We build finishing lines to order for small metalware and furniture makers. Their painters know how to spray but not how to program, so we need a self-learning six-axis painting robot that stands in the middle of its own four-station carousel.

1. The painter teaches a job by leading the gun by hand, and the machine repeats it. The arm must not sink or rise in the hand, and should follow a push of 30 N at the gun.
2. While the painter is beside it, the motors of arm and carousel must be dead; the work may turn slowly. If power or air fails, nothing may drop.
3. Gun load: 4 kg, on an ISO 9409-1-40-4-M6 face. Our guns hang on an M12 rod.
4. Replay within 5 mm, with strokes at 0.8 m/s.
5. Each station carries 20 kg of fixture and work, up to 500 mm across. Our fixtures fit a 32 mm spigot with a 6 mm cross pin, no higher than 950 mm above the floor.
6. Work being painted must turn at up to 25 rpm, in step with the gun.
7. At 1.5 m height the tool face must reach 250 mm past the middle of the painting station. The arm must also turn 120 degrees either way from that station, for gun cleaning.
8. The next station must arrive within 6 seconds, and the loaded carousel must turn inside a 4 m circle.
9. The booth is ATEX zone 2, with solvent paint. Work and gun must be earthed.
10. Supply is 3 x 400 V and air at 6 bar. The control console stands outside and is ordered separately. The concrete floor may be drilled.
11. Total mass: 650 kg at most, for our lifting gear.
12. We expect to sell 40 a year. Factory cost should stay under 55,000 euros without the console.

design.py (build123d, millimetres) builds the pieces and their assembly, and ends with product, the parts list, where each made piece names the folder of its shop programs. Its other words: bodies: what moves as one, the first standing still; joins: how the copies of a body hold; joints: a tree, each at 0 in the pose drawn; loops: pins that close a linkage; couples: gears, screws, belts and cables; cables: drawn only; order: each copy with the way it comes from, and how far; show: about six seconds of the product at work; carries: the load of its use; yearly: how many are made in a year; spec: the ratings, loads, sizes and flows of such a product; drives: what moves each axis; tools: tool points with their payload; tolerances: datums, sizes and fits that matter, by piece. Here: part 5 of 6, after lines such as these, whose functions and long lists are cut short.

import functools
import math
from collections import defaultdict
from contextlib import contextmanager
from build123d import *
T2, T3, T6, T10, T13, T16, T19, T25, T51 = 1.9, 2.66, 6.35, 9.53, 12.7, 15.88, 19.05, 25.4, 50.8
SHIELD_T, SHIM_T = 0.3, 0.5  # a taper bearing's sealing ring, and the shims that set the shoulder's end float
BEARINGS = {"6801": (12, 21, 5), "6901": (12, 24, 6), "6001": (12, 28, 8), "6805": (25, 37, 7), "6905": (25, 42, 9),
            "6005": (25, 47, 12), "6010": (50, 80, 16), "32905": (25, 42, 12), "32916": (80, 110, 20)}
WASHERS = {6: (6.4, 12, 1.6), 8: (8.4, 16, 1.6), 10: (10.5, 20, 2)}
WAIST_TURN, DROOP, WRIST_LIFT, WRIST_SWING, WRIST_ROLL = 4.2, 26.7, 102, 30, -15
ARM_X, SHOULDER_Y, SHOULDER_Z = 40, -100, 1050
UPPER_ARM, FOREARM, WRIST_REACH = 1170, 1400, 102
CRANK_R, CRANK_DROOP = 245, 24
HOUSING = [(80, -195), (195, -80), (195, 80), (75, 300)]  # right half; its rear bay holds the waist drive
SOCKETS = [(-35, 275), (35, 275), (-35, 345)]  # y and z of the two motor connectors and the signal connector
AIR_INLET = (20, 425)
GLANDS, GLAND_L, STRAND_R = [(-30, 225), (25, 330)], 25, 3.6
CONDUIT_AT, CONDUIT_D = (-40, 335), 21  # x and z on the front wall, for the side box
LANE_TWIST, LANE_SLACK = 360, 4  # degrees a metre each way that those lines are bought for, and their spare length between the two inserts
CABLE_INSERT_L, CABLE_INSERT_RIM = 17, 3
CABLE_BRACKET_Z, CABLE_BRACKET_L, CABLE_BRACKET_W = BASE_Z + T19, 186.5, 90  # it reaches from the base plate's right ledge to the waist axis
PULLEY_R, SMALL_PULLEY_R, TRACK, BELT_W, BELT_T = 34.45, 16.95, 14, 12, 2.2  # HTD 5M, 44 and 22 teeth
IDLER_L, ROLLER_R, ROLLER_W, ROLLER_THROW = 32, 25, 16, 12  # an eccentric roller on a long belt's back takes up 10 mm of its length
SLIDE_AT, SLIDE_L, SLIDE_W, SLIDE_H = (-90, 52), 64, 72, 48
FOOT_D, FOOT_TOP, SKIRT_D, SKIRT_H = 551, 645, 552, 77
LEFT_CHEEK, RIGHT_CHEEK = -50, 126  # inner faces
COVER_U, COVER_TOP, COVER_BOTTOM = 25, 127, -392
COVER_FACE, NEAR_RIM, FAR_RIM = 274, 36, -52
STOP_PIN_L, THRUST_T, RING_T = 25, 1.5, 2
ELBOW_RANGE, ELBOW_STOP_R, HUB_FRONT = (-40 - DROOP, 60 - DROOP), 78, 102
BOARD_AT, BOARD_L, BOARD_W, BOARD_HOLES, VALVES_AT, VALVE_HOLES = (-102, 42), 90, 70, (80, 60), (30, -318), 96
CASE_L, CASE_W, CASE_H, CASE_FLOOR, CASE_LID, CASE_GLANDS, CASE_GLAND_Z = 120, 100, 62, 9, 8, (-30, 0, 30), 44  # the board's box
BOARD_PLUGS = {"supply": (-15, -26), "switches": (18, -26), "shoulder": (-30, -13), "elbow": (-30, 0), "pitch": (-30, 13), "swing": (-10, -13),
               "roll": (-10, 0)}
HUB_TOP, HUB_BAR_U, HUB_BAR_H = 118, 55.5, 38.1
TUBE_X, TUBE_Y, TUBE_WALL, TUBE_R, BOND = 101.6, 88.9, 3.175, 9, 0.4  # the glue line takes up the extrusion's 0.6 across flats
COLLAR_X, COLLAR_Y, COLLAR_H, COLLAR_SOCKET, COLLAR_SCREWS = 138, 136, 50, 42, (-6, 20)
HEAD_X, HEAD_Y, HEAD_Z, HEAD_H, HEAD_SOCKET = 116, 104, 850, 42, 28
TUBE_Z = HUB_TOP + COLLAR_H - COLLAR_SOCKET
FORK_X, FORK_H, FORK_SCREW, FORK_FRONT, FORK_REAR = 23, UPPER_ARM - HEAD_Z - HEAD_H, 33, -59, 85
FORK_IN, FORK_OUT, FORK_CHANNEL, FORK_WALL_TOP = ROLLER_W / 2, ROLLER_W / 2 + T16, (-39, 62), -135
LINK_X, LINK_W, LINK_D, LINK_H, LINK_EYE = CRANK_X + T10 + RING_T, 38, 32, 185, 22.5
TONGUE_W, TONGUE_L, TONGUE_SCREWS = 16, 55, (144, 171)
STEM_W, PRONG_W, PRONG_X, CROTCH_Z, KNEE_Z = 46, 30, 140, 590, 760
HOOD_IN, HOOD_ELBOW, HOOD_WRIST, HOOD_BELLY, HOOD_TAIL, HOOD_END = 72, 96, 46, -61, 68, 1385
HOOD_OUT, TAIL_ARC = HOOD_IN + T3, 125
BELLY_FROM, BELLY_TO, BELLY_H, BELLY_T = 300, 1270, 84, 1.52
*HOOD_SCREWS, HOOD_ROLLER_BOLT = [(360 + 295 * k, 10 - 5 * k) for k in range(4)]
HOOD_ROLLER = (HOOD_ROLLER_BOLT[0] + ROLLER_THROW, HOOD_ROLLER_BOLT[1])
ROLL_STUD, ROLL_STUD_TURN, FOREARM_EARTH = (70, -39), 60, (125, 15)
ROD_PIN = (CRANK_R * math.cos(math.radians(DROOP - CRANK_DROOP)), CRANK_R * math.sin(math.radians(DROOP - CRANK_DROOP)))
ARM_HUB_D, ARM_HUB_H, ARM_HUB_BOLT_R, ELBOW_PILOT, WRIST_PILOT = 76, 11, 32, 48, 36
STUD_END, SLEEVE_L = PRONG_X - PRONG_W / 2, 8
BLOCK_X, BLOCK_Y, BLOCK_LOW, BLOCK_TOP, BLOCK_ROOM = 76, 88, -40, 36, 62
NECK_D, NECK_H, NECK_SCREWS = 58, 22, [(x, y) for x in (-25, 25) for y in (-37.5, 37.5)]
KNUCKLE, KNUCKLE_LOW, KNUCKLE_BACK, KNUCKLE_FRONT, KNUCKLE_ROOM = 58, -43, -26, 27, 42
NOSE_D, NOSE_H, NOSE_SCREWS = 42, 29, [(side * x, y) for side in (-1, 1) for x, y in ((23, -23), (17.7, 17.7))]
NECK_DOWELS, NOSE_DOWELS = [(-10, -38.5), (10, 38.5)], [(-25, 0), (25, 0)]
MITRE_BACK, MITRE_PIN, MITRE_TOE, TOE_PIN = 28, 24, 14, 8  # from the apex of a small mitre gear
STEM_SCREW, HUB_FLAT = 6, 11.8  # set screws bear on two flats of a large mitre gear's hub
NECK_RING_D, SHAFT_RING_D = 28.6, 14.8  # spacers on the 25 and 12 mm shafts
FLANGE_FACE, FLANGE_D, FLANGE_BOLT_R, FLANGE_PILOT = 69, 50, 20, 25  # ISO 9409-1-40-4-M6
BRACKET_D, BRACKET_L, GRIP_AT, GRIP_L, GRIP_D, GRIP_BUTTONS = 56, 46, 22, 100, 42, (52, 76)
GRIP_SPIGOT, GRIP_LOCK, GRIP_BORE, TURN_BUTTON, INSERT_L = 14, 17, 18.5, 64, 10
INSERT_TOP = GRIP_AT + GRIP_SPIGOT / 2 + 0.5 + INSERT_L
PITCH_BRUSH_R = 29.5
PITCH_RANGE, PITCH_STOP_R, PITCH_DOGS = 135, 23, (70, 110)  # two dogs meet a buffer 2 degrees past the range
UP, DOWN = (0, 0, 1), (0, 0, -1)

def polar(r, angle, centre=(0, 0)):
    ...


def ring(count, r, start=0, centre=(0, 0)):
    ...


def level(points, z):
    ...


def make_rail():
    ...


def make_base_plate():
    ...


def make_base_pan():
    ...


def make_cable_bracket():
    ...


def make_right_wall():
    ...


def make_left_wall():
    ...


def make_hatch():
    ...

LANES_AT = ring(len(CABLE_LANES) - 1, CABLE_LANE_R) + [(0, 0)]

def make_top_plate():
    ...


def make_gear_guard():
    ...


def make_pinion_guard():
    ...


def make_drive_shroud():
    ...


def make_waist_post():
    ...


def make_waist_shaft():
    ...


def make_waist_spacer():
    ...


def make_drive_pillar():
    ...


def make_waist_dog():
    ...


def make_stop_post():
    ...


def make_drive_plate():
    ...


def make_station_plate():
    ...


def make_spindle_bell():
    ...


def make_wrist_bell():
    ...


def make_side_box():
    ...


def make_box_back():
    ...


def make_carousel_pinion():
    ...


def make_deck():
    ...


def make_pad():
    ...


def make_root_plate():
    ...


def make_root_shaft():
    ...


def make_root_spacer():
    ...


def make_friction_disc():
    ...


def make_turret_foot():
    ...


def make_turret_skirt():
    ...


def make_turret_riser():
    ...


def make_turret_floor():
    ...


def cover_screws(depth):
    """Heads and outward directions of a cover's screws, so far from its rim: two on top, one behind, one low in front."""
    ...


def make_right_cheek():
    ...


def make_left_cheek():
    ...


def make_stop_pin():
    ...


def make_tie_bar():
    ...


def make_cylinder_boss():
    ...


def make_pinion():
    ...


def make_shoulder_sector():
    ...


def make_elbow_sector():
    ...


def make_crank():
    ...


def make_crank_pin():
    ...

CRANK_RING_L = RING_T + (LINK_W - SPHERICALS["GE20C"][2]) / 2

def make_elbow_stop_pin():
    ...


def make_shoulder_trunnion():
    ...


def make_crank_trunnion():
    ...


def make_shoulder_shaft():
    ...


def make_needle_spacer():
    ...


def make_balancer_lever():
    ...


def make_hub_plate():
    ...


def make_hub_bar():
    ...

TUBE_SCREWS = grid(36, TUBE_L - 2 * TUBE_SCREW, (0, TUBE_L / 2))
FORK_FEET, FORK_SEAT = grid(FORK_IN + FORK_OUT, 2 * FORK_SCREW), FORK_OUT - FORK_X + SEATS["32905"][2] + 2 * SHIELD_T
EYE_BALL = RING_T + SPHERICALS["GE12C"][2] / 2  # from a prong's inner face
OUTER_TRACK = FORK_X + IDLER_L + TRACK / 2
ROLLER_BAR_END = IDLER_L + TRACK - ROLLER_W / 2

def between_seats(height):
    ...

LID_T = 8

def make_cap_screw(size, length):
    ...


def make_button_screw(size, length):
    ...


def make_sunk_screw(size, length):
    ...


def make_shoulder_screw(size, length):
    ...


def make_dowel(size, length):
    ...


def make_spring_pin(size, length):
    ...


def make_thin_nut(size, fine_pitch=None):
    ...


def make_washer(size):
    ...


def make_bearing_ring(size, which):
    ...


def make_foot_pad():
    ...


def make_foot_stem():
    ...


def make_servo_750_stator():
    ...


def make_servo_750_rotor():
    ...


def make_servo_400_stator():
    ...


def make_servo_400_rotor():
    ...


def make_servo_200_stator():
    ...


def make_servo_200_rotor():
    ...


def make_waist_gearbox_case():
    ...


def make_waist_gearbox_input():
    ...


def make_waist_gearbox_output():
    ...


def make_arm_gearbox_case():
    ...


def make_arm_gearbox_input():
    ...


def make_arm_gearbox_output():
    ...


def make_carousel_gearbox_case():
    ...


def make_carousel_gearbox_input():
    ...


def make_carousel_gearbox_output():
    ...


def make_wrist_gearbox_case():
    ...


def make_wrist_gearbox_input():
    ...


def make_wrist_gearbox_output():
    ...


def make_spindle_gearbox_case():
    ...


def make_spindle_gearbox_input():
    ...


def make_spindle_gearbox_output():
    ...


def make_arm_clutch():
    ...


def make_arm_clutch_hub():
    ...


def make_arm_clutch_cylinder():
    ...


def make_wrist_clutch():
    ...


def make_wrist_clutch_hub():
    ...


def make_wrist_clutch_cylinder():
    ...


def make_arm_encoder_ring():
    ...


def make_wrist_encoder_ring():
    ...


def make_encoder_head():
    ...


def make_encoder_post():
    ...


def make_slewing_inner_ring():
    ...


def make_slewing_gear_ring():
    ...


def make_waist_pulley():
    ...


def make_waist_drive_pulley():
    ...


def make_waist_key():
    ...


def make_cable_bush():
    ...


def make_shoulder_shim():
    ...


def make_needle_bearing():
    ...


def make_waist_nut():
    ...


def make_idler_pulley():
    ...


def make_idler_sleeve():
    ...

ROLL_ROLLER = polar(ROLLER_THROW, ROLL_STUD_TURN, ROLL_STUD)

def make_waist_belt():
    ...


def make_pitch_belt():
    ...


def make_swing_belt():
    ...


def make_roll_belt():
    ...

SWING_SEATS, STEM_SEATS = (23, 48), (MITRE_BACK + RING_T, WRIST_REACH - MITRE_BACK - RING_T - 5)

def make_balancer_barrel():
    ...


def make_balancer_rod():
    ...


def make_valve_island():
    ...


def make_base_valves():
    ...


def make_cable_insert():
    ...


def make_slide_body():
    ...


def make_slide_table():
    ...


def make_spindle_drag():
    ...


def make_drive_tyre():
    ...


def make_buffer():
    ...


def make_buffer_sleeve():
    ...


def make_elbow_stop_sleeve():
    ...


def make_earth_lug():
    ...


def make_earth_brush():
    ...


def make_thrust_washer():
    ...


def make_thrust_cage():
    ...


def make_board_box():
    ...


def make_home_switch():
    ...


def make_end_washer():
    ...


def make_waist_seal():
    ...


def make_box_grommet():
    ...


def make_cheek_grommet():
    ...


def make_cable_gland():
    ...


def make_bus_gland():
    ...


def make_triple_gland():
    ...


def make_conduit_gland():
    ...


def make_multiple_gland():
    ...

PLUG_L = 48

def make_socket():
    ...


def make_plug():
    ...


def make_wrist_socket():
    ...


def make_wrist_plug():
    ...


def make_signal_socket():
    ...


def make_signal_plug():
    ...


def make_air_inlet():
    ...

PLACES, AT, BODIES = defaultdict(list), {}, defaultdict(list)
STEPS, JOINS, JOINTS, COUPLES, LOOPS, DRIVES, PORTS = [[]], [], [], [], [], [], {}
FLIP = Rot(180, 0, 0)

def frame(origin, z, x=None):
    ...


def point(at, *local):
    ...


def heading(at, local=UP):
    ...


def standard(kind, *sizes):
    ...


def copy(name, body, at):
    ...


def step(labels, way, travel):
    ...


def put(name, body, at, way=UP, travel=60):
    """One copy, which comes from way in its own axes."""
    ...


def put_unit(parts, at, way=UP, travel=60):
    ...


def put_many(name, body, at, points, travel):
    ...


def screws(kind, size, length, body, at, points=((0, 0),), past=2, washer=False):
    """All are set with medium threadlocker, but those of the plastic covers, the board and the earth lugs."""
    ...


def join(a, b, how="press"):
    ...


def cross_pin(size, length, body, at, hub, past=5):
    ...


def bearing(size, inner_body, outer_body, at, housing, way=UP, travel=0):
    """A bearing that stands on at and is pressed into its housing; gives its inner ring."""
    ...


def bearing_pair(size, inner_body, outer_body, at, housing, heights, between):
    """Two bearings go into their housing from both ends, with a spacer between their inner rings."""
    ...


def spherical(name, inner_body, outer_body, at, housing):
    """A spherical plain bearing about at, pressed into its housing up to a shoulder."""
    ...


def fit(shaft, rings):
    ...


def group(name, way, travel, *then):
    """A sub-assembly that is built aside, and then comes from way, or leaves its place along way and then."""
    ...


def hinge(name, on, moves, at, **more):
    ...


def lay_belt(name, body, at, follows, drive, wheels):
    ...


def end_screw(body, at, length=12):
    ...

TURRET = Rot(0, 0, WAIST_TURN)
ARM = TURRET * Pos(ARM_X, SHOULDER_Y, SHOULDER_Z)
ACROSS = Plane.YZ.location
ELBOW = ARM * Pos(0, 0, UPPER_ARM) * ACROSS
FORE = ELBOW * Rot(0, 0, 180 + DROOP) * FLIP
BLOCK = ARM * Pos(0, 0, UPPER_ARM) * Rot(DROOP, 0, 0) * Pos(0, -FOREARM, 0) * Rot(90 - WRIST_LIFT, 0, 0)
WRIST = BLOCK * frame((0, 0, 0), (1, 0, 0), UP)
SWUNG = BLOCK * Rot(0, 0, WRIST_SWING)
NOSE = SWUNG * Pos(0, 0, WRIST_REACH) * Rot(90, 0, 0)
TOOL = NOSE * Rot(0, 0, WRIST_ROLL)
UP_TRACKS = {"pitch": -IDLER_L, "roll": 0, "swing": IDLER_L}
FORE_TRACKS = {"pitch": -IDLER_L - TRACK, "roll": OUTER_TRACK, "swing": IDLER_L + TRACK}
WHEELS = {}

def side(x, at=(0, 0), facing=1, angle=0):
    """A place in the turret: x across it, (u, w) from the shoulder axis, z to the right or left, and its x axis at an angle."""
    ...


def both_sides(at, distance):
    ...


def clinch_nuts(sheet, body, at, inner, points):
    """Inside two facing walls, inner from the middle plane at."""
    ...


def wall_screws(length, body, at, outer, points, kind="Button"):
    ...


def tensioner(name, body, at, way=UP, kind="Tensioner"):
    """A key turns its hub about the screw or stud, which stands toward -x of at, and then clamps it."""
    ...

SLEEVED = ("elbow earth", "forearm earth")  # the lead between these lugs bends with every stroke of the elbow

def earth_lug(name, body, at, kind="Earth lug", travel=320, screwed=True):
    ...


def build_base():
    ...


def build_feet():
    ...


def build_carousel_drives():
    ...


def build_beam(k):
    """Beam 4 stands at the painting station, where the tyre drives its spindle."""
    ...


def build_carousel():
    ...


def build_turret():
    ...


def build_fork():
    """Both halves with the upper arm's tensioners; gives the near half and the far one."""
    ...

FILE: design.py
def build_upper_arm():
    arm = "upper arm"
    collar = put("Arm foot", arm, ARM * Pos(0, 0, HUB_TOP))
    screws("Cap", 8, 50, arm, ARM * Pos(0, 0, HUB_TOP + COLLAR_H - 15), [(x, y) for x in COLLAR_SCREWS for y in (-HUB_BAR_U, HUB_BAR_U)])
    middle = ARM * Pos(0, 0, TUBE_Z) * ACROSS
    with group("arm tube", UP, 60):
        tube = put("Upper arm", arm, ARM * Pos(0, 0, TUBE_Z))
        clinch_nuts(tube, arm, middle, TUBE_X / 2 - TUBE_WALL, TUBE_SCREWS)
    with group("elbow fork", UP, 50):
        forks = build_fork()
        head = put("Arm head", arm, ARM * Pos(0, 0, HEAD_Z), DOWN)
        screws("Cap", 8, 30, arm, ARM * Pos(0, 0, HEAD_Z + HEAD_SOCKET) * FLIP, FORK_FEET, washer=True)
        for at, fork in zip(both_sides(ELBOW, FORK_OUT - FORK_SEAT), forks):
            put("Elbow cup shield", arm, at)
            bearing("32905", "elbow shaft", arm, at * Pos(0, 0, SHIELD_T), fork)
        WHEELS["elbow shaft"] = put("Belt pulley", "elbow shaft", ELBOW, (0, 1, 0), 80)
        put("Elbow shaft", "elbow shaft", ELBOW, travel=130)
        for at in both_sides(ELBOW, FORK_X - SHIELD_T):
            put("Elbow cone shield", "elbow shaft", at, travel=80)
        cross_pin(5, 60, "elbow shaft", ELBOW, WHEELS["elbow shaft"])
        for axis, way in (("pitch", -1), ("swing", 1)):
            at, idler = ELBOW * Pos(0, 0, way * (FORK_X + IDLER_L / 2)), axis + " elbow idler"
            _, WHEELS[idler] = put_unit([("Idler sleeve", "elbow shaft"), ("Idler pulley", idler)], at, (0, 0, way), 75)
            hinge(idler, arm, idler, at)
        WHEELS["elbow out"] = put("Belt pulley", "elbow shaft", ELBOW * Pos(0, 0, OUTER_TRACK))
        cross_pin(5, 60, "elbow shaft", AT[WHEELS["elbow out"]], WHEELS["elbow out"])
        put("Elbow spacer", "elbow shaft", ELBOW * Pos(0, 0, -HOOD_IN), DOWN)
        put("Elbow ring", "elbow shaft", ELBOW * Pos(0, 0, OUTER_TRACK + TRACK / 2))
    for socket in (collar, head):
        join(tube, socket, "glue")  # epoxy on the masked faces of the sockets
    wall_screws(14, arm, middle, HEAD_X / 2, TUBE_SCREWS)
    hinge("elbow shaft", arm, "elbow shaft", ELBOW)
    for axis, x in UP_TRACKS.items():
        below, above = axis + " shoulder idler", "elbow shaft" if axis == "roll" else axis + " elbow idler"
        lay_belt("Middle arm belt" if axis == "roll" else "Upper arm belt", arm, side(ARM_X + x), below, above, [WHEELS[below], WHEELS[above]])


def lid_brush(body, lid, height, ring_d):
    """It rubs on the spacer between the lid's bearings, and presses that on its shaft."""
    put("Wrist brush", body, AT[lid] * frame((-ring_d / 2, 0, between_seats(height)), (-1, 0, 0)), travel=30)


def build_knuckle():
    """The neck with axis 5; gives its three gears."""
    neck = put("Wrist neck", "wrist block", BLOCK * Pos(0, 0, BLOCK_TOP))
    bearing_pair("6805", "knuckle", "wrist block", AT[neck], neck, (1, NECK_H - 7), "Neck spacer")
    stem = put("Stem gear", "knuckle", BLOCK, DOWN)
    lid_brush("wrist block", neck, NECK_H, NECK_RING_D)
    bearing_pair("6801", "roll shaft", "knuckle", BLOCK, stem, STEM_SEATS, "Stem spacer")
    put("Neck ring", "knuckle", BLOCK * Pos(0, 0, BLOCK_TOP + NECK_H))
    put("Gear ring", "roll shaft", BLOCK * Pos(0, 0, WRIST_REACH - MITRE_BACK - RING_T))
    join(put("Knuckle", "knuckle", NOSE, (0, 1, 0)), stem)
    for at in both_sides(NOSE * Pos(0, KNUCKLE_LOW + STEM_SCREW, 0) * ACROSS, HUB_FLAT + 12):
        screws("Set", 6, 12, "knuckle", at)
    upper = copy("Roll gear", "roll shaft", SWUNG * Pos(0, 0, WRIST_REACH) * FLIP)
    STEPS[-1].append({"put": [upper], "path": [heading(NOSE, (0, 15, 0)), heading(NOSE, (0, 0, 70))]})
    with group("roll shaft", heading(BLOCK, DOWN), 90):
        put("Roll shaft", "roll shaft", SWUNG)
        put("Gear ring", "roll shaft", SWUNG * Pos(0, 0, MITRE_BACK), DOWN, 20)
        lower = put("Roll gear", "roll shaft", SWUNG, DOWN, 20)
        cross_pin(4, 18, "roll shaft", SWUNG * Pos(0, 0, MITRE_PIN), lower)
    cross_pin(4, 18, "roll shaft", AT[upper] * Pos(0, 0, MITRE_PIN), upper)
    return stem, lower, upper


def build_nose(upper):
    fit("Knuckle-1", put_many(standard("Dowel", 4, 16), "knuckle", NOSE * Pos(0, 0, KNUCKLE_FRONT + LID_T - 16), NOSE_DOWELS, 15))
    with group("roll nose", heading(TOOL), 40):
        nose = put("Roll nose", "knuckle", NOSE * Pos(0, 0, KNUCKLE_FRONT))
        bearing_pair("6901", "tool", "knuckle", AT[nose], nose, (1, NOSE_H - 6), "Nose spacer")
        put("Tool flange", "tool", TOOL)
        lid_brush("knuckle", nose, NOSE_H, SHAFT_RING_D)
        last = put("Roll gear", "tool", TOOL, DOWN, 20)
        cross_pin(4, 18, "tool", TOOL * Pos(0, 0, MITRE_PIN), last)
    screws("Cap", 4, 60, "knuckle", NOSE * Pos(0, 0, KNUCKLE_BACK) * Rot(0, 180, 0), NOSE_SCREWS, 20)
    COUPLES.append({"follows": "roll shaft", "drive": "roll", "ratio": 1, "between": [upper, last]})


def build_wrist():
    left = WRIST * FLIP
    block = put("Wrist block", "wrist block", BLOCK)
    bearing("6805", "swing sleeve", "wrist block", WRIST * Pos(0, 0, BLOCK_ROOM / 2), block)
    swing, roll = copy("Swing gear", "swing sleeve", WRIST), copy("Roll drive gear", "wrist shaft", WRIST)
    with group("swing gear", heading(left), 24, heading(BLOCK, (0, 0, 80))):
        step([swing], list(UP), 10)
        bearing_pair("6801", "wrist shaft", "swing sleeve", WRIST, swing, SWING_SEATS, "Swing spacer")
    for label in (copy("Gear ring", "wrist shaft", WRIST * Pos(0, 0, SWING_SEATS[0] - RING_T)), roll):
        STEPS[-1].append({"put": [label], "path": [heading(left, (0, 0, 8)), heading(BLOCK, (0, 0, 70))]})
    put("Block spacer", "wrist shaft", left * Pos(0, 0, 4 - TOE_PIN))
    bearing("6901", "wrist shaft", "wrist block", left * Pos(0, 0, BLOCK_X / 2 - 6), block)
    put("Wrist shaft", "wrist shaft", WRIST, travel=170)
    cross_pin(4, 18, "wrist shaft", WRIST * Pos(0, 0, TOE_PIN), roll, 50)
    WHEELS["pitch"] = put("Pitch pulley", "wrist block", left * Pos(0, 0, BLOCK_X / 2), travel=70)
    screws("Cap", 5, 16, "wrist block", left * Pos(0, 0, BLOCK_X / 2 + TRACK - 5), ring(4, 22, 45))
    fit(WHEELS["pitch"], put_many(standard("Dowel", 6, 24), "wrist block", left * Pos(0, 0, BLOCK_X / 2 + 5), [polar(PITCH_STOP_R, a) for a in PITCH_DOGS], 15))
    put("Wrist spacer", "wrist shaft", left * Pos(0, 0, BLOCK_X / 2), travel=70)
    put("Neck ring", "swing sleeve", WRIST * Pos(0, 0, BLOCK_X / 2), travel=70)
    WHEELS["swing"] = put("Swing pulley", "swing sleeve", WRIST * Pos(0, 0, FORE_TRACKS["swing"]), travel=70)
    for at in both_sides(AT[WHEELS["swing"]] * Pos(0, 0, -3) * ACROSS, HUB_FLAT + 16):
        screws("Set", 5, 16, "swing sleeve", at)
    put("Gear ring", "wrist shaft", WRIST * Pos(0, 0, OUTER_TRACK - TRACK / 2 - RING_T))
    WHEELS["roll"] = put("Roll pulley", "wrist shaft", WRIST * Pos(0, 0, OUTER_TRACK))
    cross_pin(4, 60, "wrist shaft", AT[WHEELS["roll"]], WHEELS["roll"])
    fit(block, put_many(standard("Dowel", 4, 16), "wrist block", BLOCK * Pos(0, 0, BLOCK_TOP + LID_T - 16), NECK_DOWELS, 15))
    with group("knuckle", heading(BLOCK), 40):
        stem, lower, upper = build_knuckle()
    screws("Cap", 4, 16, "wrist block", BLOCK * Pos(0, 0, BLOCK_TOP + LID_T), NECK_SCREWS, WRIST_REACH)
    build_nose(upper)
    COUPLES.append({"follows": "swing sleeve", "drive": "swing", "ratio": -1, "between": [swing, stem]})
    COUPLES.append({"follows": "wrist shaft", "drive": "roll shaft", "ratio": -1, "between": [roll, lower]})


def forearm_tensioners():
    """Each has a clamp of its own. Pitch and swing are turned from inside, with the belly off; roll by its stud, from outside."""
    bolt, stud = FORE * Pos(*HOOD_ROLLER_BOLT), FORE * Pos(*ROLL_STUD, -HOOD_OUT) * FLIP
    with group("forearm tensioners", heading(FORE, (0, -1, 0)), 100):
        put("Roller bar", "forearm", bolt * Pos(0, 0, -ROLLER_BAR_END))
        for axis, way in (("pitch", UP), ("swing", DOWN)):
            tensioner(axis + " forearm roller", "forearm", FORE * Pos(*HOOD_ROLLER, -FORE_TRACKS[axis]), way)
        for at in both_sides(bolt, ROLLER_BAR_END + ROLLER_W):
            put("Roller spacer", "forearm", at)
    for at in both_sides(bolt, HOOD_OUT):
        screws("Bright", 6, 45, "forearm", at)
    tensioner("roll forearm roller", "forearm", FORE * Pos(*ROLL_ROLLER, -OUTER_TRACK) * Rot(0, 0, ROLL_STUD_TURN) * FLIP, DOWN, "Stud tensioner")
    put(standard("Washer", 8), "forearm", stud, travel=20)
    put(standard("Lock nut", 8), "forearm", stud * Pos(0, 0, WASHERS[8][2]), travel=20)


def forearm_earth():
    wall = FORE * frame((*FOREARM_EARTH, HOOD_IN), DOWN, (-1, 0, 0))
    screws("Button", 6, 12, "forearm", FORE * Pos(*FOREARM_EARTH, HOOD_OUT))
    earth_lug("forearm earth", "forearm", wall, "Flat lug", 30, screwed=False)
    put(standard("Lock nut", 6), "forearm", wall * Pos(0, 0, 1), travel=20)


def arm_hubs(names, size, at, body):
    """The far hub, then the near one."""
    for k, (name, wall) in enumerate(zip(names, both_sides(at, HOOD_IN))):
        with group(f"{name.lower()} {k + 1}", heading(wall), 40):
            hub = put(name, "forearm", wall)
            bearing(size, body, "forearm", wall, hub, DOWN)
            if name == "Wrist stop hub":
                stop = wall * Pos(0, -PITCH_STOP_R, T3 + ARM_HUB_H - 30)
                fit(put(standard("Dowel", 8, 30), "forearm", stop, DOWN), [hub, put("Pitch stop sleeve", "forearm", stop, DOWN)])
        screws("Bright", 5, 16, "forearm", wall * Pos(0, 0, T3 + ARM_HUB_H), ring(4, ARM_HUB_BOLT_R, 45))


def build_forearm():
    with group("forearm", heading(FORE, (0, 1, 0)), 160):
        clinch_nuts(put("Forearm", "forearm", FORE), "forearm", FORE, HOOD_IN, ring(4, ARM_HUB_BOLT_R, 45) + ring(4, ARM_HUB_BOLT_R, 45, (FOREARM, 0)))
        put("Rod tie", "forearm", FORE * Pos(*ROD_PIN, -HOOD_IN), (0, -1, 0), 110)
        forearm_tensioners()
        forearm_earth()
        for at in both_sides(FORE * Pos(*ROD_PIN), HOOD_OUT):
            put("Rod stud", "forearm", at)
    arm_hubs(("Elbow hub", "Elbow hub"), "6905", FORE, "elbow shaft")
    near, far = both_sides(ELBOW, HOOD_IN + BEARINGS["6905"][2])
    end_screw("elbow shaft", near, 10)
    put("Elbow washer", "elbow shaft", far, travel=15)
    put("Elbow nut", "elbow shaft", far * Pos(0, 0, RING_T), travel=15)
    with group("wrist", heading(FORE, (0, -1, 0)), 260):
        build_wrist()
    arm_hubs(("Wrist stop hub", "Wrist hub"), "6001", FORE * Pos(FOREARM, 0), "wrist shaft")
    put("Pitch brush", "forearm", FORE * Pos(FOREARM, PITCH_BRUSH_R, BLOCK_X / 2 + TRACK + 1), travel=40)
    near, far = both_sides(WRIST, HOOD_IN + BEARINGS["6001"][2])
    put("Wrist cap", "wrist shaft", near)
    screws("Cap", 6, 16, "wrist shaft", near * Pos(0, 0, 27))
    put("Short sleeve", "wrist shaft", far)
    end_screw("wrist shaft", far * Pos(0, 0, SLEEVE_L))
    hinge("elbow", "upper arm", "forearm", ELBOW, range=list(ELBOW_RANGE))
    hinge("pitch", "forearm", "wrist block", WRIST, range=[WRIST_LIFT - PITCH_RANGE, WRIST_LIFT + PITCH_RANGE])
    hinge("swing", "wrist block", "knuckle", BLOCK * Pos(0, 0, BLOCK_TOP + NECK_H / 2), range=[-WRIST_SWING, 360 - WRIST_SWING])
    hinge("roll", "knuckle", "tool", TOOL * Pos(0, 0, KNUCKLE_FRONT + NOSE_H / 2), range=[-360 - WRIST_ROLL, -WRIST_ROLL])
    hinge("roll shaft", "knuckle", "roll shaft", BLOCK * Pos(0, 0, WRIST_REACH / 2))
    hinge("swing sleeve", "wrist block", "swing sleeve", WRIST * Pos(0, 0, 35))
    hinge("wrist shaft", "swing sleeve", "wrist shaft", WRIST * Pos(0, 0, 35))
    for axis, follows, drive, wheel in (("pitch", "pitch elbow idler", "pitch", "pitch elbow idler"), ("swing", "swing elbow idler", "swing sleeve", "swing elbow idler"),
                                        ("roll", "elbow shaft", "wrist shaft", "elbow out")):
        lay_belt("Outer forearm belt" if axis == "roll" else "Forearm belt", "forearm", FORE * Pos(0, 0, -FORE_TRACKS[axis]), follows, drive, [WHEELS[wheel], WHEELS[axis]])
    with group("belly", heading(FORE, (0, -1, 0)), 100):
        clinch_nuts(put("Forearm belly", "forearm", FORE), "forearm", FORE, HOOD_IN - BELLY_T, HOOD_SCREWS)
    wall_screws(8, "forearm", FORE, HOOD_OUT, HOOD_SCREWS, "Bright")

    flange = TOOL * Pos(0, 0, FLANGE_FACE)
    join(put(standard("Dowel", 6, 16), "tool", flange * Pos(0, FLANGE_BOLT_R, -9)), "Tool flange-1")
    put("Gun bracket", "tool", flange)
    screws("Cap", 6, 30, "tool", flange * Pos(0, 0, GRIP_AT), ring(4, FLANGE_BOLT_R, 45))
    put("Thread insert", "tool", flange * Pos(0, -GRIP_LOCK, INSERT_TOP), travel=20)
    grip = flange * frame((0, 2 - BRACKET_D / 2, GRIP_AT), (0, -1, 0), UP)
    with group("grip", heading(grip), 25):
        put("Teaching grip", "tool", grip)
        for name, z in zip(("Trigger button", "Enabling button"), GRIP_BUTTONS):
            put(name, "tool", grip * Pos(GRIP_D / 2 - 4, 0, z) * ACROSS, travel=20)
        put("Turn button", "tool", grip * Rot(0, 0, 180) * Pos(GRIP_D / 2 - 4, 0, TURN_BUTTON) * ACROSS, travel=20)
        put("Grip socket", "tool", grip * Pos(0, 0, GRIP_L), travel=15)
    screws("Set", 6, 12, "tool", flange * Pos(0, -GRIP_LOCK, GRIP_AT + GRIP_SPIGOT / 2 - 2 + 12), past=10)


def build_push_rod():
    pin = polar(CRANK_R, 180 + CRANK_DROOP)
    foot, eyes = side(LINK_X, pin), ELBOW * Pos(*pin)
    put("Crank ring", "crank", foot * Pos(0, 0, -RING_T), travel=45)
    with group("rod link", heading(foot), 45):
        link = put("Rod link", "push rod", foot)
        spherical("Link bearing", "crank", "push rod", foot * Pos(0, 0, LINK_W / 2), link)
    put("Crank ring", "crank", foot * Pos(0, 0, LINK_W + RING_T - CRANK_RING_L), travel=20)
    end_screw("crank", foot * Pos(0, 0, LINK_W + RING_T))
    with group("push rod", heading(foot, (-1, 0, 0)), 380, [0, 0, -400]):
        rod = put("Push rod", "push rod", ARM * frame((0, pin[0] + T25 / 2, pin[1]), (0, -1, 0), (1, 0, 0)))
        for at in both_sides(eyes, STUD_END):
            spherical("Eye bearing", "forearm", "push rod", at * Pos(0, 0, EYE_BALL), rod)
            put("Gear ring", "forearm", at, DOWN, 10)
    for at in both_sides(eyes, STUD_END):
        put("Short sleeve", "forearm", at * Pos(0, 0, 20 - SLEEVE_L))
        screws("Shoulder", 12, 20, "forearm", at)
    screws("Sunk", 8, 35, "push rod", foot * Pos(0, 0, LINK_W), [(0, y) for y in TONGUE_SCREWS])
    hinge("push rod", "crank", "push rod", foot * Pos(0, 0, LINK_W / 2))
    LOOPS.append({"between": ["push rod", "forearm"], "at": point(eyes, 0, 0, PRONG_X), "axis": heading(eyes)})


def build_cover(name, rim, out, cheek_at):
    at = side(rim, (COVER_U, 0), out, 90 - 90 * out)
    put(name, "turret", at, travel=260)
    for head, way in cover_screws(out * (cheek_at - rim) + T19 / 2):
        screws("Button", 5, 12, "turret", at * frame((out * head.X, head.Y, head.Z), (out * way.X, way.Y, way.Z)))


for stage in (build_base, build_carousel_drives, build_feet, build_carousel, build_turret, build_upper_arm, build_forearm, build_push_rod):
    stage()
build_cover("Far cover", FAR_RIM, -1, LEFT_CHEEK)  # for service it comes off between the beams, with the carousel turned 15 degrees
for beam in range(4):
    build_beam(beam)
build_cover("Near cover", NEAR_RIM, 1, RIGHT_CHEEK)


# ======== Cables and air lines

def ports(body, at, spots):
    """Names the places on a face at which lines end; z points along the line."""
    PORTS.update({name: (body, at * Pos(*xy)) for name, xy in spots})


def behind_socket(at):
    return frame((HOUSING[1][0] - 16, *at), (-1, 0, 0), UP)


for at, names in zip(SOCKETS, (("shoulder", "elbow", "waist", "carousel"), ("pitch", "swing", "roll", "spindle"),
                               ("board", "waist encoder", "earth", "base valves", "carousel home", "spindle home"))):
    ports("base", behind_socket(at), zip([name + " pins" for name in names], ring(len(names), 12, -45)))
ports("base", behind_socket(SOCKETS[-1]), [("island coils pins", (0, 0)), ("base switch pins", polar(20, 225))])
ports("base", AT["Air inlet-1"] * FLIP, [("air inlet", (0, 0, 14))])
ports("base", AT["Base valves-1"] * Pos(22, 0, 0) * ACROSS, [("manifold in", (-10, 26)), ("base valves", (12, 26)), ("base switch", (19, 34))])
ports("base", AT["Base valves-1"] * Rot(0, 0, 180) * Pos(22, 0, 0) * ACROSS,
      [("manifold out", (-14, 28)), ("waist valve", (14, 15)), ("press valve", (2, 15)), ("release valve", (8, 30))])

ports("base", AT["Slide body-1"] * frame((0, SLIDE_W / 2, -12), (0, 1, 0), (1, 0, 0)), [("press", (-20, 0)), ("release", (0, 0))])
for k, name in enumerate(("carousel home", "spindle home"), 1):
    ports("base", AT[f"Home switch-{k}"] * FLIP, [(name, (0, 0, 90))])
ports("turret", AT["Junction board-1"] * Pos(0, 0, 1.6), [(name + " plug", at) for name, at in BOARD_PLUGS.items()])
ports("turret", AT["Valve island-1"] * Pos(40, 0, 0) * ACROSS,
      [("island in", (-14, 35)), ("shoulder regulator", (0, 36)), ("island switches", (0, 52, -2)), ("island coils", (-13, 52, -2))]
      + [(axis + " valve", (8 * k - 16, 20)) for k, axis in enumerate(("swing", "roll", "pitch", "elbow", "shoulder"))])
ports("turret", AT["Valve island-1"] * Rot(0, 0, 180) * Pos(40, 0, 0) * ACROSS, [("elbow regulator", (-10, 34)), ("gun valve", (12, 16))])
ports("turret", AT["Gun outlet-1"] * FLIP, [("gun outlet", (0, 0, 14))])
ports("base", AT["Conduit gland-1"], [("conduit", (0, 0, GLAND_L))])
ports("base", AT["Conduit gland-1"] * FLIP, [("conduit inside", (0, 0, 0))])
# The grip's leads: each one's button, its place across that, and its pin's place in the socket
GRIP_LEADS = {"trigger in": ("Trigger", -1.5, (-3, 1.5)), "trigger out": ("Trigger", 1.5, (-3, -1.5)),
              "turn in": ("Turn", -3, (0.2, -3)), "turn out": ("Turn", 3, (0.2, 3)),
              "enabling 1 in": ("Enabling", -4.5, (-0.2, 4.5)), "enabling 1 out": ("Enabling", -1.5, (-0.2, 1.5)),
              "enabling 2 in": ("Enabling", 4.5, (-0.2, -4.5)), "enabling 2 out": ("Enabling", 1.5, (-0.2, -1.5))}
for lead, (name, across, pin) in GRIP_LEADS.items():
    ports("tool", AT[name + " button-1"] * FLIP, [(lead, (across, 0, 10))])
    ports("tool", AT["Grip socket-1"] * FLIP, [(lead + " pin", (*pin, 10))])
ports("tool", AT["Grip socket-1"] * FLIP, [("presence", (3, -4.5, 10)), ("presence pin", (3, 4.5, 10))])

# Diameter and finish
POWER, WRIST_POWER, BUS, SENSOR = (12, "black rubber"), (11, "black rubber"), (6, "green plastic"), (3.5, "dark grey plastic")
EARTH, COILS = (4, "#9db82e plastic"), (6, "yellow plastic")
MAIN_AIR, BALANCE_AIR, PILOT_AIR = (8, "blue plastic"), (6, "blue plastic"), (4, "black plastic")
CONDUIT, BOX_CONDUIT, HOSE, GRIP_LEAD = (36, "black rubber"), (CONDUIT_D, "black rubber"), (19, "black rubber"), (1, "blue plastic")
WAIST_LINES = {POWER: "robot hybrid servo cable, PUR, 4 G 1 with brake and feedback pairs, spiral shields",
               WRIST_POWER: "robot hybrid servo cable, PUR, 4 G 0.75 with brake and feedback pairs, spiral shields",
               BUS: "robot bus cable, PUR, 3 x 2 x 0.14, spiral shield", COILS: "robot control cable, PUR, 6 x 0.25",
               EARTH: "robot single core, TPE, 1 G 4", MAIN_AIR: "robot air tube, soft polyurethane, 8 x 5"}
BEND = 4.2  # radius, in diameters
CABLES = []


def line(kind, first, last, *corners):
    """A line from port to port in straights and bends; a corner names its body, or is in the turret's axes if above the turret's foot."""
    (d, finish), through = kind, []

    def end(port):
        body, at = PORTS[port]
        return [(body, Vector(point(at, 0, 0, z))) for z in (0, BEND * d + 3 + 8 * (port.endswith("plug") or port in SLEEVED))]

    def spot(x, y, z, body=None):
        body = body or ("turret" if z > FOOT_TOP else "base")
        return body, Vector(point({"base": Location(), "turret": TURRET, "upper arm": ARM}[body], x, y, z))
    way = end(first) + [spot(*c) for c in corners] + end(last)[::-1]
    runs = [(b - a).normalized() for (_, a), (_, b) in zip(way, way[1:])]
    for (body, corner), before, after in zip(way, runs[:1] + runs, runs + runs[-1:]):
        back = BEND * d * math.tan(math.radians(before.get_angle(after)) / 2)
        for at, along in [(corner - before * back, before), (corner + after * back, after)] if back > 1 else [(corner, after)]:
            through.append([body, [round(v, 2) for v in at], [round(v, 4) for v in along]])
    CABLES.append({"d": d, "finish": finish, "through": through})


def waist_line(kind, *way):
    line(kind, *way)
    CABLES[-1]["bought"] = f"{WAIST_LINES[kind]}, rated for torsion of +-{LANE_TWIST} deg/m; {LANE_SLACK} mm of slack between the cable inserts"


def lane(k, toward, out, rise, low, high):
    """Down beside the cable bracket, so far out toward an angle; round in the pan's trough; then up through both inserts and the waist shaft."""
    beside = polar(out, toward, LANES_AT[k])
    clamps = CABLE_BRACKET_Z + T13 + CABLE_INSERT_RIM, FOOT_TOP + 2 * T25 - CABLE_INSERT_L
    return [(*beside, z) for z in (rise, low)] + [(*LANES_AT[k], z) for z in (low, *clamps, high)]


def in_arm(*corners):
    return [(*corner, "upper arm") for corner in corners]


def gland(k, inside, outside, strand=None):
    y, z = GLANDS[k] if strand is None else ring(4, STRAND_R, 90, GLANDS[k])[strand]
    return [(x - HOUSING[1][0], y, z) for x in (inside, -outside)]


def box_gland(k, inside, outside, strand=None):
    """Out of the junction board's box."""
    x, z = (CASE_GLANDS[k], CASE_GLAND_Z) if strand is None else ring(3, STRAND_R, 90, (CASE_GLANDS[k], CASE_GLAND_Z))[strand]
    return [(LEFT_CHEEK - T19 - z, SHOULDER_Y + BOARD_AT[0] - x, SHOULDER_Z + BOARD_AT[1] - CASE_W / 2 + w) for w in (inside, -outside)]


waist_line(POWER, "shoulder pins", "shoulder motor", *lane(6, 270, 102, 260, 130, 725), (42, -89, 785), (123, -138, 823), (175, -156, 863))
waist_line(POWER, "elbow pins", "elbow motor", *lane(5, 255, 102, 290, 130, 745), (-37, -140, 753), (-83, -173, 774))
waist_line(WRIST_POWER, "pitch pins", "pitch motor", (115, 80, 371), *lane(1, 80, 140, 280, 130, 716), (-26, 86, 818), (-98, 103, 883), (-159, 105, 944))
waist_line(WRIST_POWER, "swing pins", "swing motor", (101, -51, 256), *lane(7, 295, 125, 215, 130, 735), (60, -111, 829), (110, -121, 825),
           (199, -132, 814), (221, -141, 797))
waist_line(WRIST_POWER, "roll pins", "roll motor", *lane(0, 65, 125, 245, 130, 725), (117, 76, 797), (235, 116, 862))
line(POWER, "waist pins", "waist motor", (97, 11, 235), (47, 39, 252))
line(POWER, "carousel pins", "carousel motor", (97, -52, 233), (0, -60, 220), *gland(0, 17, 38), (-271, -49, 227))
line(WRIST_POWER, "spindle pins", "conduit inside", (116, -41, 319), (28, -100, 328))
line(BOX_CONDUIT, "conduit", "spindle motor", (-140, -331, 341))
CABLES[-2]["through"] += CABLES[-1]["through"]  # the spindle's cable runs on inside its conduit
line(MAIN_AIR, "air inlet", "manifold in", (98, -70, 431))
waist_line(MAIN_AIR, "manifold out", "island in", (-124, -130, 408), *lane(4, 235, 110, 260, 140, 757), (-22, -158, 760))
waist_line(BUS, "board pins", "supply plug", (33, -106, 318), *lane(3, 200, 75, 305, 152, 714), (-5, -23, 731), (-39, -154, 735),
           (-77, -181, 766), (-79, -185, 809), (-86, -193, 920), *box_gland(1, -32, -15))
waist_line(COILS, "island coils pins", "island coils", (80, 14, 337), *lane(8, 90, 85, 320, 130, 777), (-20, -184, 752), (-110, -172, 725))
line(EARTH, "earth pins", "base earth", (161, -47, 405))
waist_line(EARTH, "bonding", "turret earth", (124, 88, 209), *lane(2, 80, 45, 209, 160, 748), (48, 28, 740))
line(EARTH, "sector earth", "fork earth", *in_arm((-16, 0, 100), (-16, 38, 230), (-28, 38, 400)))
line(EARTH, "elbow earth", "forearm earth", *in_arm(*[(-63, y, UPPER_ARM + z) for y, z in ((30, 36), (-35, 32))]))  # loose over the elbow shaft
line(BALANCE_AIR, "shoulder regulator", "shoulder balancer", (-72, -170, 734), (-8, -145, 721), (53, -69, 710), (126, 111, 797))
line(BALANCE_AIR, "elbow regulator", "elbow balancer", (-95, 55, 710), (-98, 89, 720), (-108, 124, 754))
line(PILOT_AIR, "gun valve", "gun outlet", (-90, 74, 712), (-76, 102, 818), (-47, 122, 862))
line(PILOT_AIR, "swing valve", "swing clutch", (-68, -149, 744), (15, -173, 785), (52, -95, 827))
line(PILOT_AIR, "roll valve", "roll clutch", (-67, -145, 746), (-41, -140, 746), (-27, 30, 739), (46, 118, 814), (67, 142, 838))
line(PILOT_AIR, "pitch valve", "pitch clutch", (-63, -152, 755), (-37, -140, 742), (-40, -55, 737), (-22, 6, 906), (-13, 31, 972))
line(PILOT_AIR, "elbow valve", "elbow clutch", (-66, -179, 740), (-42, -163, 742), (-7, -97, 759), (14, -55, 772))
line(PILOT_AIR, "shoulder valve", "shoulder clutch", (-79, -145, 766), (50, -160, 785), (50, -155, 960))  # under the rod link's swing, then up beside it
line(PILOT_AIR, "waist valve", "waist clutch", (-69, 6, 446), (-60, 35, 446))
line(PILOT_AIR, "press valve", "press", (-129, -79, 407), (-157, -15, 362), *gland(1, 20, 34, 0), (-402, -149, 389), (-508, -270, 426),
     (-551, -323, 442))
line(PILOT_AIR, "release valve", "release", (-117, -98, 407), (-142, -48, 375), *gland(1, 18, 32, 1), (-368, -131, 380), (-510, -283, 431),
     (-537, -312, 441))
line(SENSOR, "carousel home pins", "carousel home", (-15, -50, 330), (-107, 3, 329), *gland(1, 10, 46, 2), (-232, -32, 336), (-134, -202, 394))
line(SENSOR, "spindle home pins", "spindle home", (65, 0, 335), (5, 48, 330), (-109, 28, 330), *gland(1, 10, 90, 3))
line(SENSOR, "waist encoder pins", "waist encoder", (167, 43, 379), (128, 163, 399), (106, 216, 407), (88, 252, 412), (71, 275, 415))
line(SENSOR, "base valves pins", "base valves", (148, -43, 337), (110, -110, 391))
line(SENSOR, "base switch pins", "base switch", (148, -63, 343), (88, -123, 402))
line(SENSOR, "switches plug", "island switches", *box_gland(0, 13, 34, 0), (-82, -172, 960), (-99, -152, 810), (-117, -131, 746))
line(SENSOR, "shoulder plug", "shoulder encoder", (-116, -232, 1086), *box_gland(2, 12, 28, 0), (-93, -218, 959), (-81, -182, 762), (-22, -187, 751),
     (51, -214, 780))
line(SENSOR, "elbow plug", "elbow encoder", (-112, -235, 1068), *box_gland(2, 9, 27, 2), (-94, -230, 970), (-76, -187, 759), (-39, -167, 736),
     (-21, -120, 745), (3, -55, 760), (5, -45, 770))
line(SENSOR, "pitch plug", "pitch encoder", *box_gland(2, 9, 33, 1), (-95, -185, 975), (-74, -57, 912), (-75, 45, 871), (-75, 105, 847),
     (-42, 132, 858), (-13, 145, 995), (-6, 146, 1024))
line(SENSOR, "swing plug", "swing encoder", (-113, -189, 1082), *box_gland(0, 18, 28, 1), (-77, -174, 958), (-85, -164, 765), (-35, -159, 746),
     (19, -80, 728), (51, -11, 732))
line(SENSOR, "roll plug", "roll encoder", (-113, -191, 1072), *box_gland(0, 13, 33, 2), (-98, -136, 969), (-79, -67, 915), (-73, 30, 855),
     (-80, 100, 852), (-35, 124, 872), (44, 156, 941), (50, 157, 946))
for lead in [*GRIP_LEADS, "presence"]:
    line(GRIP_LEAD, lead, lead + " pin")


def conduit(kind, start, *way):
    """From the base's wall over the floor, toward the console."""
    way = [Vector(p) for p in (start, *way)]
    runs = [Vector(1, 0, 0)] + [(b - a).normalized() for a, b in zip(way, way[2:] + way[-1:])]
    CABLES.append({"d": kind[0], "finish": kind[1], "through": [
        ["base", list(at), [round(run.X, 3), round(run.Y, 3), round(run.Z, 3) * (at.Z > kind[0])]] for at, run in zip(way, runs)]})


FLOOR_RUN, CONDUIT_STEP = [(640, 300), (864, 421), (1101, 621), (1306, 984), (1416, 1398)], (-32, 32)
for k, socket, sag in ((0, 0, (420, 35, 175)), (1, 2, (430, 70, 225)), (2, 1, (412, 112, 182))):
    conduit(CONDUIT, (HOUSING[1][0] + PLUG_L, *SOCKETS[socket]), sag,
            *[(x + k * CONDUIT_STEP[0], y + k * CONDUIT_STEP[1], CONDUIT[0] / 2) for x, y in FLOOR_RUN])
conduit(HOSE, (HOUSING[1][0] + 24, *AIR_INLET), (300, 35, 395), (335, 100, 325), (355, 300, 215), (420, 560, 60),
        *level([(666, 930), (940, 1135), (1108, 1399)], HOSE[0] / 2))

if __name__ == "__main__":
    assembly = Compound(children=[
        *[at * make_base_plate() for at in PLACES["Base plate"]],  # Base plate
        *[at * make_right_wall() for at in PLACES["Right wall"]],  # Right wall
        *[at * make_left_wall() for at in PLACES["Left wall"]],  # Left wall
        *[at * make_top_plate() for at in PLACES["Top plate"]],  # Top plate
        *[at * make_pinion_guard() for at in PLACES["Pinion guard"]],  # Pinion guard
        *[at * make_button_screw(5, 10) for at in PLACES["Button screw 5x10"]],  # Button screw 5x10
        *[at * make_dowel(6, 16) for at in PLACES["Dowel 6x16"]],  # Dowel 6x16
        *[at * make_stop_post() for at in PLACES["Stop post"]],  # Stop post
        *[at * make_cap_screw(16, 40) for at in PLACES["Cap screw 16x40"]],  # Cap screw 16x40
        *[at * make_buffer() for at in PLACES["Buffer"]],  # Buffer
        *[at * make_earth_lug() for at in PLACES["Earth lug"]],  # Earth lug
        *[at * make_cap_screw(6, 10) for at in PLACES["Cap screw 6x10"]],  # Cap screw 6x10
        *[at * make_base_valves() for at in PLACES["Base valves"]],  # Base valves
        *[at * make_cap_screw(5, 16) for at in PLACES["Cap screw 5x16"]],  # Cap screw 5x16
        *[at * make_dowel(10, 30) for at in PLACES["Dowel 10x30"]],  # Dowel 10x30
        *[at * make_dowel(8, 24) for at in PLACES["Dowel 8x24"]],  # Dowel 8x24
        *[at * make_waist_post() for at in PLACES["Waist post"]],  # Waist post
        *[at * make_bearing_ring("32916", "inner") for at in PLACES["Bearing 32916 inner"]],  # Bearing 32916 inner
        *[at * make_bearing_ring("32916", "outer") for at in PLACES["Bearing 32916 outer"]],  # Bearing 32916 outer
        *[at * make_waist_seal() for at in PLACES["Waist seal"]],  # Waist seal
        *[at * make_waist_shaft() for at in PLACES["Waist shaft"]],  # Waist shaft
        *[at * make_cap_screw(10, 30) for at in PLACES["Cap screw 10x30"]],  # Cap screw 10x30
        *[at * make_waist_spacer() for at in PLACES["Waist spacer"]],  # Waist spacer
        *[at * make_waist_key() for at in PLACES["Waist key"]],  # Waist key
        *[at * make_waist_pulley() for at in PLACES["Waist pulley"]],  # Waist pulley
        *[at * make_waist_nut() for at in PLACES["Waist nut"]],  # Waist nut
        *[at * make_cable_bush() for at in PLACES["Cable bush"]],  # Cable bush
        *[at * make_drive_plate() for at in PLACES["Drive plate"]],  # Drive plate
        *[at * make_dowel(10, 90) for at in PLACES["Dowel 10x90"]],  # Dowel 10x90
        *[at * make_waist_gearbox_case() for at in PLACES["Waist gearbox case"]],  # Waist gearbox case
        *[at * make_waist_gearbox_input() for at in PLACES["Waist gearbox input"]],  # Waist gearbox input
        *[at * make_waist_gearbox_output() for at in PLACES["Waist gearbox output"]],  # Waist gearbox output
        *[at * make_cap_screw(8, 25) for at in PLACES["Cap screw 8x25"]],  # Cap screw 8x25
        *[at * make_servo_750_stator() for at in PLACES["Servo 750 stator"]],  # Servo 750 stator
        *[at * make_servo_750_rotor() for at in PLACES["Servo 750 rotor"]],  # Servo 750 rotor
        *[at * make_cap_screw(6, 16) for at in PLACES["Cap screw 6x16"]],  # Cap screw 6x16
        *[at * make_waist_belt() for at in PLACES["Waist belt"]],  # Waist belt
        *[at * make_arm_clutch() for at in PLACES["Arm clutch"]],  # Arm clutch
        *[at * make_arm_clutch_hub() for at in PLACES["Arm clutch hub"]],  # Arm clutch hub
        *[at * make_arm_clutch_cylinder() for at in PLACES["Arm clutch cylinder"]],  # Arm clutch cylinder
        *[at * make_arm_encoder_ring() for at in PLACES["Arm encoder ring"]],  # Arm encoder ring
        *[at * make_waist_drive_pulley() for at in PLACES["Waist drive pulley"]],  # Waist drive pulley
        *[at * make_cap_screw(6, 25) for at in PLACES["Cap screw 6x25"]],  # Cap screw 6x25
        *[at * make_end_washer() for at in PLACES["End washer"]],  # End washer
        *[at * make_button_screw(6, 12) for at in PLACES["Button screw 6x12"]],  # Button screw 6x12
        *[at * make_encoder_post() for at in PLACES["Encoder post"]],  # Encoder post
        *[at * make_encoder_head() for at in PLACES["Encoder head"]],  # Encoder head
        *[at * make_cap_screw(5, 70) for at in PLACES["Cap screw 5x70"]],  # Cap screw 5x70
        *[at * make_drive_pillar() for at in PLACES["Drive pillar"]],  # Drive pillar
        *[at * make_washer(10) for at in PLACES["Washer 10"]],  # Washer 10
        *[at * make_cap_screw(10, 130) for at in PLACES["Cap screw 10x130"]],  # Cap screw 10x130
        *[at * make_cap_screw(8, 35) for at in PLACES["Cap screw 8x35"]],  # Cap screw 8x35
        *[at * make_hatch() for at in PLACES["Hatch"]],  # Hatch
        *[at * make_button_screw(5, 8) for at in PLACES["Button screw 5x8"]],  # Button screw 5x8
        *[at * make_socket() for at in PLACES["Socket"]],  # Socket
        *[at * make_plug() for at in PLACES["Plug"]],  # Plug
        *[at * make_cap_screw(3, 10) for at in PLACES["Cap screw 3x10"]],  # Cap screw 3x10
        *[at * make_cap_screw(4, 10) for at in PLACES["Cap screw 4x10"]],  # Cap screw 4x10
        *[at * make_wrist_socket() for at in PLACES["Wrist socket"]],  # Wrist socket
        *[at * make_wrist_plug() for at in PLACES["Wrist plug"]],  # Wrist plug
        *[at * make_signal_socket() for at in PLACES["Signal socket"]],  # Signal socket
        *[at * make_signal_plug() for at in PLACES["Signal plug"]],  # Signal plug
        *[at * make_air_inlet() for at in PLACES["Air inlet"]],  # Air inlet
        *[at * make_cable_gland() for at in PLACES["Cable gland"]],  # Cable gland
        *[at * make_multiple_gland() for at in PLACES["Multiple gland"]],  # Multiple gland
        *[at * make_conduit_gland() for at in PLACES["Conduit gland"]],  # Conduit gland
        *[at * make_home_switch() for at in PLACES["Home switch"]],  # Home switch
        *[at * make_thin_nut(12, 1) for at in PLACES["Thin nut 12x1"]],  # Thin nut 12x1
        *[at * make_cable_bracket() for at in PLACES["Cable bracket"]],  # Cable bracket
        *[at * make_slewing_inner_ring() for at in PLACES["Slewing inner ring"]],  # Slewing inner ring
        *[at * make_slewing_gear_ring() for at in PLACES["Slewing gear ring"]],  # Slewing gear ring
        *[at * make_cap_screw(12, 70) for at in PLACES["Cap screw 12x70"]],  # Cap screw 12x70
        *[at * make_earth_brush() for at in PLACES["Earth brush"]],  # Earth brush
        *[at * make_carousel_gearbox_case() for at in PLACES["Carousel gearbox case"]],  # Carousel gearbox case
        *[at * make_carousel_gearbox_input() for at in PLACES["Carousel gearbox input"]],  # Carousel gearbox input
        *[at * make_carousel_gearbox_output() for at in PLACES["Carousel gearbox output"]],  # Carousel gearbox output
        *[at * make_carousel_pinion() for at in PLACES["Carousel pinion"]],  # Carousel pinion
        *[at * make_drive_shroud() for at in PLACES["Drive shroud"]],  # Drive shroud
        *[at * make_slide_body() for at in PLACES["Slide body"]],  # Slide body
        *[at * make_slide_table() for at in PLACES["Slide table"]],  # Slide table
        *[at * make_washer(6) for at in PLACES["Washer 6"]],  # Washer 6
        *[at * make_cap_screw(6, 30) for at in PLACES["Cap screw 6x30"]],  # Cap screw 6x30
        *[at * make_station_plate() for at in PLACES["Station plate"]],  # Station plate
        *[at * make_spindle_bell() for at in PLACES["Spindle bell"]],  # Spindle bell
        *[at * make_spindle_gearbox_case() for at in PLACES["Spindle gearbox case"]],  # Spindle gearbox case
        *[at * make_spindle_gearbox_input() for at in PLACES["Spindle gearbox input"]],  # Spindle gearbox input
        *[at * make_spindle_gearbox_output() for at in PLACES["Spindle gearbox output"]],  # Spindle gearbox output
        *[at * make_sunk_screw(5, 12) for at in PLACES["Sunk screw 5x12"]],  # Sunk screw 5x12
        *[at * make_servo_400_stator() for at in PLACES["Servo 400 stator"]],  # Servo 400 stator
        *[at * make_servo_400_rotor() for at in PLACES["Servo 400 rotor"]],  # Servo 400 rotor
        *[at * make_cap_screw(4, 16) for at in PLACES["Cap screw 4x16"]],  # Cap screw 4x16
        *[at * make_side_box() for at in PLACES["Side box"]],  # Side box
        *[at * make_box_back() for at in PLACES["Box back"]],  # Box back
        *[at * make_box_grommet() for at in PLACES["Box grommet"]],  # Box grommet
        *[at * make_cap_screw(6, 20) for at in PLACES["Cap screw 6x20"]],  # Cap screw 6x20
        *[at * make_drive_tyre() for at in PLACES["Drive tyre"]],  # Drive tyre
        *[at * make_gear_guard() for at in PLACES["Gear guard"]],  # Gear guard
        *[at * make_base_pan() for at in PLACES["Base pan"]],  # Base pan
        *[at * make_rail() for at in PLACES["Rail"]],  # Rail
        *[at * make_cap_screw(12, 40) for at in PLACES["Cap screw 12x40"]],  # Cap screw 12x40
        *[at * make_foot_pad() for at in PLACES["Foot pad"]],  # Foot pad
        *[at * make_foot_stem() for at in PLACES["Foot stem"]],  # Foot stem
        *[at * make_thin_nut(20) for at in PLACES["Thin nut 20"]],  # Thin nut 20
        *[at * make_deck() for at in PLACES["Deck"]],  # Deck
        *[at * make_spindle_drag() for at in PLACES["Spindle drag"]],  # Spindle drag
        *[at * make_pad() for at in PLACES["Pad"]],  # Pad
        *[at * make_bearing_ring("6005", "inner") for at in PLACES["Bearing 6005 inner"]],  # Bearing 6005 inner
        *[at * make_bearing_ring("6005", "outer") for at in PLACES["Bearing 6005 outer"]],  # Bearing 6005 outer
        *[at * make_root_shaft() for at in PLACES["Root shaft"]],  # Root shaft
        *[at * make_friction_disc() for at in PLACES["Friction disc"]],  # Friction disc
        *[at * make_spring_pin(5, 60) for at in PLACES["Spring pin 5x60"]],  # Spring pin 5x60
        *[at * make_root_spacer() for at in PLACES["Root spacer"]],  # Root spacer
        *[at * make_root_plate() for at in PLACES["Root plate"]],  # Root plate
        *[at * make_cap_screw(10, 90) for at in PLACES["Cap screw 10x90"]],  # Cap screw 10x90
        *[at * make_cap_screw(12, 35) for at in PLACES["Cap screw 12x35"]],  # Cap screw 12x35
        *[at * make_turret_foot() for at in PLACES["Turret foot"]],  # Turret foot
        *[at * make_waist_dog() for at in PLACES["Waist dog"]],  # Waist dog
        *[at * make_cap_screw(12, 50) for at in PLACES["Cap screw 12x50"]],  # Cap screw 12x50
        *[at * make_turret_skirt() for at in PLACES["Turret skirt"]],  # Turret skirt
        *[at * make_turret_riser() for at in PLACES["Turret riser"]],  # Turret riser
        *[at * make_turret_floor() for at in PLACES["Turret floor"]],  # Turret floor
        *[at * make_cap_screw(12, 90) for at in PLACES["Cap screw 12x90"]],  # Cap screw 12x90
        *[at * make_cable_insert() for at in PLACES["Cable insert"]],  # Cable insert
        *[at * make_right_cheek() for at in PLACES["Right cheek"]],  # Right cheek
        *[at * make_bearing_ring("6010", "inner") for at in PLACES["Bearing 6010 inner"]],  # Bearing 6010 inner
        *[at * make_bearing_ring("6010", "outer") for at in PLACES["Bearing 6010 outer"]],  # Bearing 6010 outer
        *[at * make_stop_pin() for at in PLACES["Stop pin"]],  # Stop pin
        *[at * make_buffer_sleeve() for at in PLACES["Buffer sleeve"]],  # Buffer sleeve
        *[at * make_cheek_grommet() for at in PLACES["Cheek grommet"]],  # Cheek grommet
        *[at * make_cylinder_boss() for at in PLACES["Cylinder boss"]],  # Cylinder boss
        *[at * make_tie_bar() for at in PLACES["Tie bar"]],  # Tie bar
        *[at * make_cap_screw(10, 35) for at in PLACES["Cap screw 10x35"]],  # Cap screw 10x35
        *[at * make_arm_gearbox_case() for at in PLACES["Arm gearbox case"]],  # Arm gearbox case
        *[at * make_arm_gearbox_input() for at in PLACES["Arm gearbox input"]],  # Arm gearbox input
        *[at * make_arm_gearbox_output() for at in PLACES["Arm gearbox output"]],  # Arm gearbox output
        *[at * make_wrist_bell() for at in PLACES["Wrist bell"]],  # Wrist bell
        *[at * make_wrist_gearbox_case() for at in PLACES["Wrist gearbox case"]],  # Wrist gearbox case
        *[at * make_wrist_gearbox_input() for at in PLACES["Wrist gearbox input"]],  # Wrist gearbox input
        *[at * make_wrist_gearbox_output() for at in PLACES["Wrist gearbox output"]],  # Wrist gearbox output
        *[at * make_servo_200_stator() for at in PLACES["Servo 200 stator"]],  # Servo 200 stator
        *[at * make_servo_200_rotor() for at in PLACES["Servo 200 rotor"]],  # Servo 200 rotor
        *[at * make_wrist_clutch() for at in PLACES["Wrist clutch"]],  # Wrist clutch
        *[at * make_wrist_clutch_hub() for at in PLACES["Wrist clutch hub"]],  # Wrist clutch hub
        *[at * make_wrist_clutch_cylinder() for at in PLACES["Wrist clutch cylinder"]],  # Wrist clutch cylinder
        *[at * make_wrist_encoder_ring() for at in PLACES["Wrist encoder ring"]],  # Wrist encoder ring
        *[at * make_shoulder_sector() for at in PLACES["Shoulder sector"]],  # Shoulder sector
        *[at * make_shoulder_trunnion() for at in PLACES["Shoulder trunnion"]],  # Shoulder trunnion
        *[at * make_shoulder_shaft() for at in PLACES["Shoulder shaft"]],  # Shoulder shaft
        *[at * make_sunk_screw(8, 30) for at in PLACES["Sunk screw 8x30"]],  # Sunk screw 8x30
        *[at * make_idler_sleeve() for at in PLACES["Idler sleeve"]],  # Idler sleeve
        *[at * make_idler_pulley() for at in PLACES["Idler pulley"]],  # Idler pulley
        *[at * make_swing_belt() for at in PLACES["Swing belt"]],  # Swing belt
        *[at * make_roll_belt() for at in PLACES["Roll belt"]],  # Roll belt
        *[at * make_pitch_belt() for at in PLACES["Pitch belt"]],  # Pitch belt
        *[at * make_hub_bar() for at in PLACES["Hub bar"]],  # Hub bar
        *[at * make_hub_plate() for at in PLACES["Hub plate"]],  # Hub plate
        *[at * make_sunk_screw(12, 35) for at in PLACES["Sunk screw 12x35"]],  # Sunk screw 12x35
        *[at * make_sunk_screw(12, 30) for at in PLACES["Sunk screw 12x30"]],  # Sunk screw 12x30
        *[at * make_thrust_washer() for at in PLACES["Thrust washer"]],  # Thrust washer
        *[at * make_thrust_cage() for at in PLACES["Thrust cage"]],  # Thrust cage
        *[at * make_shoulder_shim() for at in PLACES["Shoulder shim"]],  # Shoulder shim
        *[at * make_pinion() for at in PLACES["Pinion"]],  # Pinion
        *[at * make_left_cheek() for at in PLACES["Left cheek"]],  # Left cheek
        *[at * make_crank_trunnion() for at in PLACES["Crank trunnion"]],  # Crank trunnion
        *[at * make_needle_bearing() for at in PLACES["Needle bearing"]],  # Needle bearing
        *[at * make_needle_spacer() for at in PLACES["Needle spacer"]],  # Needle spacer
        *[at * make_elbow_sector() for at in PLACES["Elbow sector"]],  # Elbow sector
        *[at * make_crank() for at in PLACES["Crank"]],  # Crank
        *[at * make_dowel(8, 30) for at in PLACES["Dowel 8x30"]],  # Dowel 8x30
        *[at * make_crank_pin() for at in PLACES["Crank pin"]],  # Crank pin
        *[at * make_elbow_stop_pin() for at in PLACES["Elbow stop pin"]],  # Elbow stop pin
        *[at * make_elbow_stop_sleeve() for at in PLACES["Elbow stop sleeve"]],  # Elbow stop sleeve
        *[at * make_balancer_lever() for at in PLACES["Balancer lever"]],  # Balancer lever
        *[at * make_spring_pin(8, 60) for at in PLACES["Spring pin 8x60"]],  # Spring pin 8x60
        *[at * make_balancer_barrel() for at in PLACES["Balancer barrel"]],  # Balancer barrel
        *[at * make_balancer_rod() for at in PLACES["Balancer rod"]],  # Balancer rod
        *[at * make_shoulder_screw(16, 20) for at in PLACES["Shoulder screw 16x20"]],  # Shoulder screw 16x20
        *[at * make_valve_island() for at in PLACES["Valve island"]],  # Valve island
        *[at * make_board_box() for at in PLACES["Board box"]],  # Board box
        *[at * make_triple_gland() for at in PLACES["Triple gland"]],  # Triple gland
        *[at * make_bus_gland() for at in PLACES["Bus gland"]],  # Bus gland
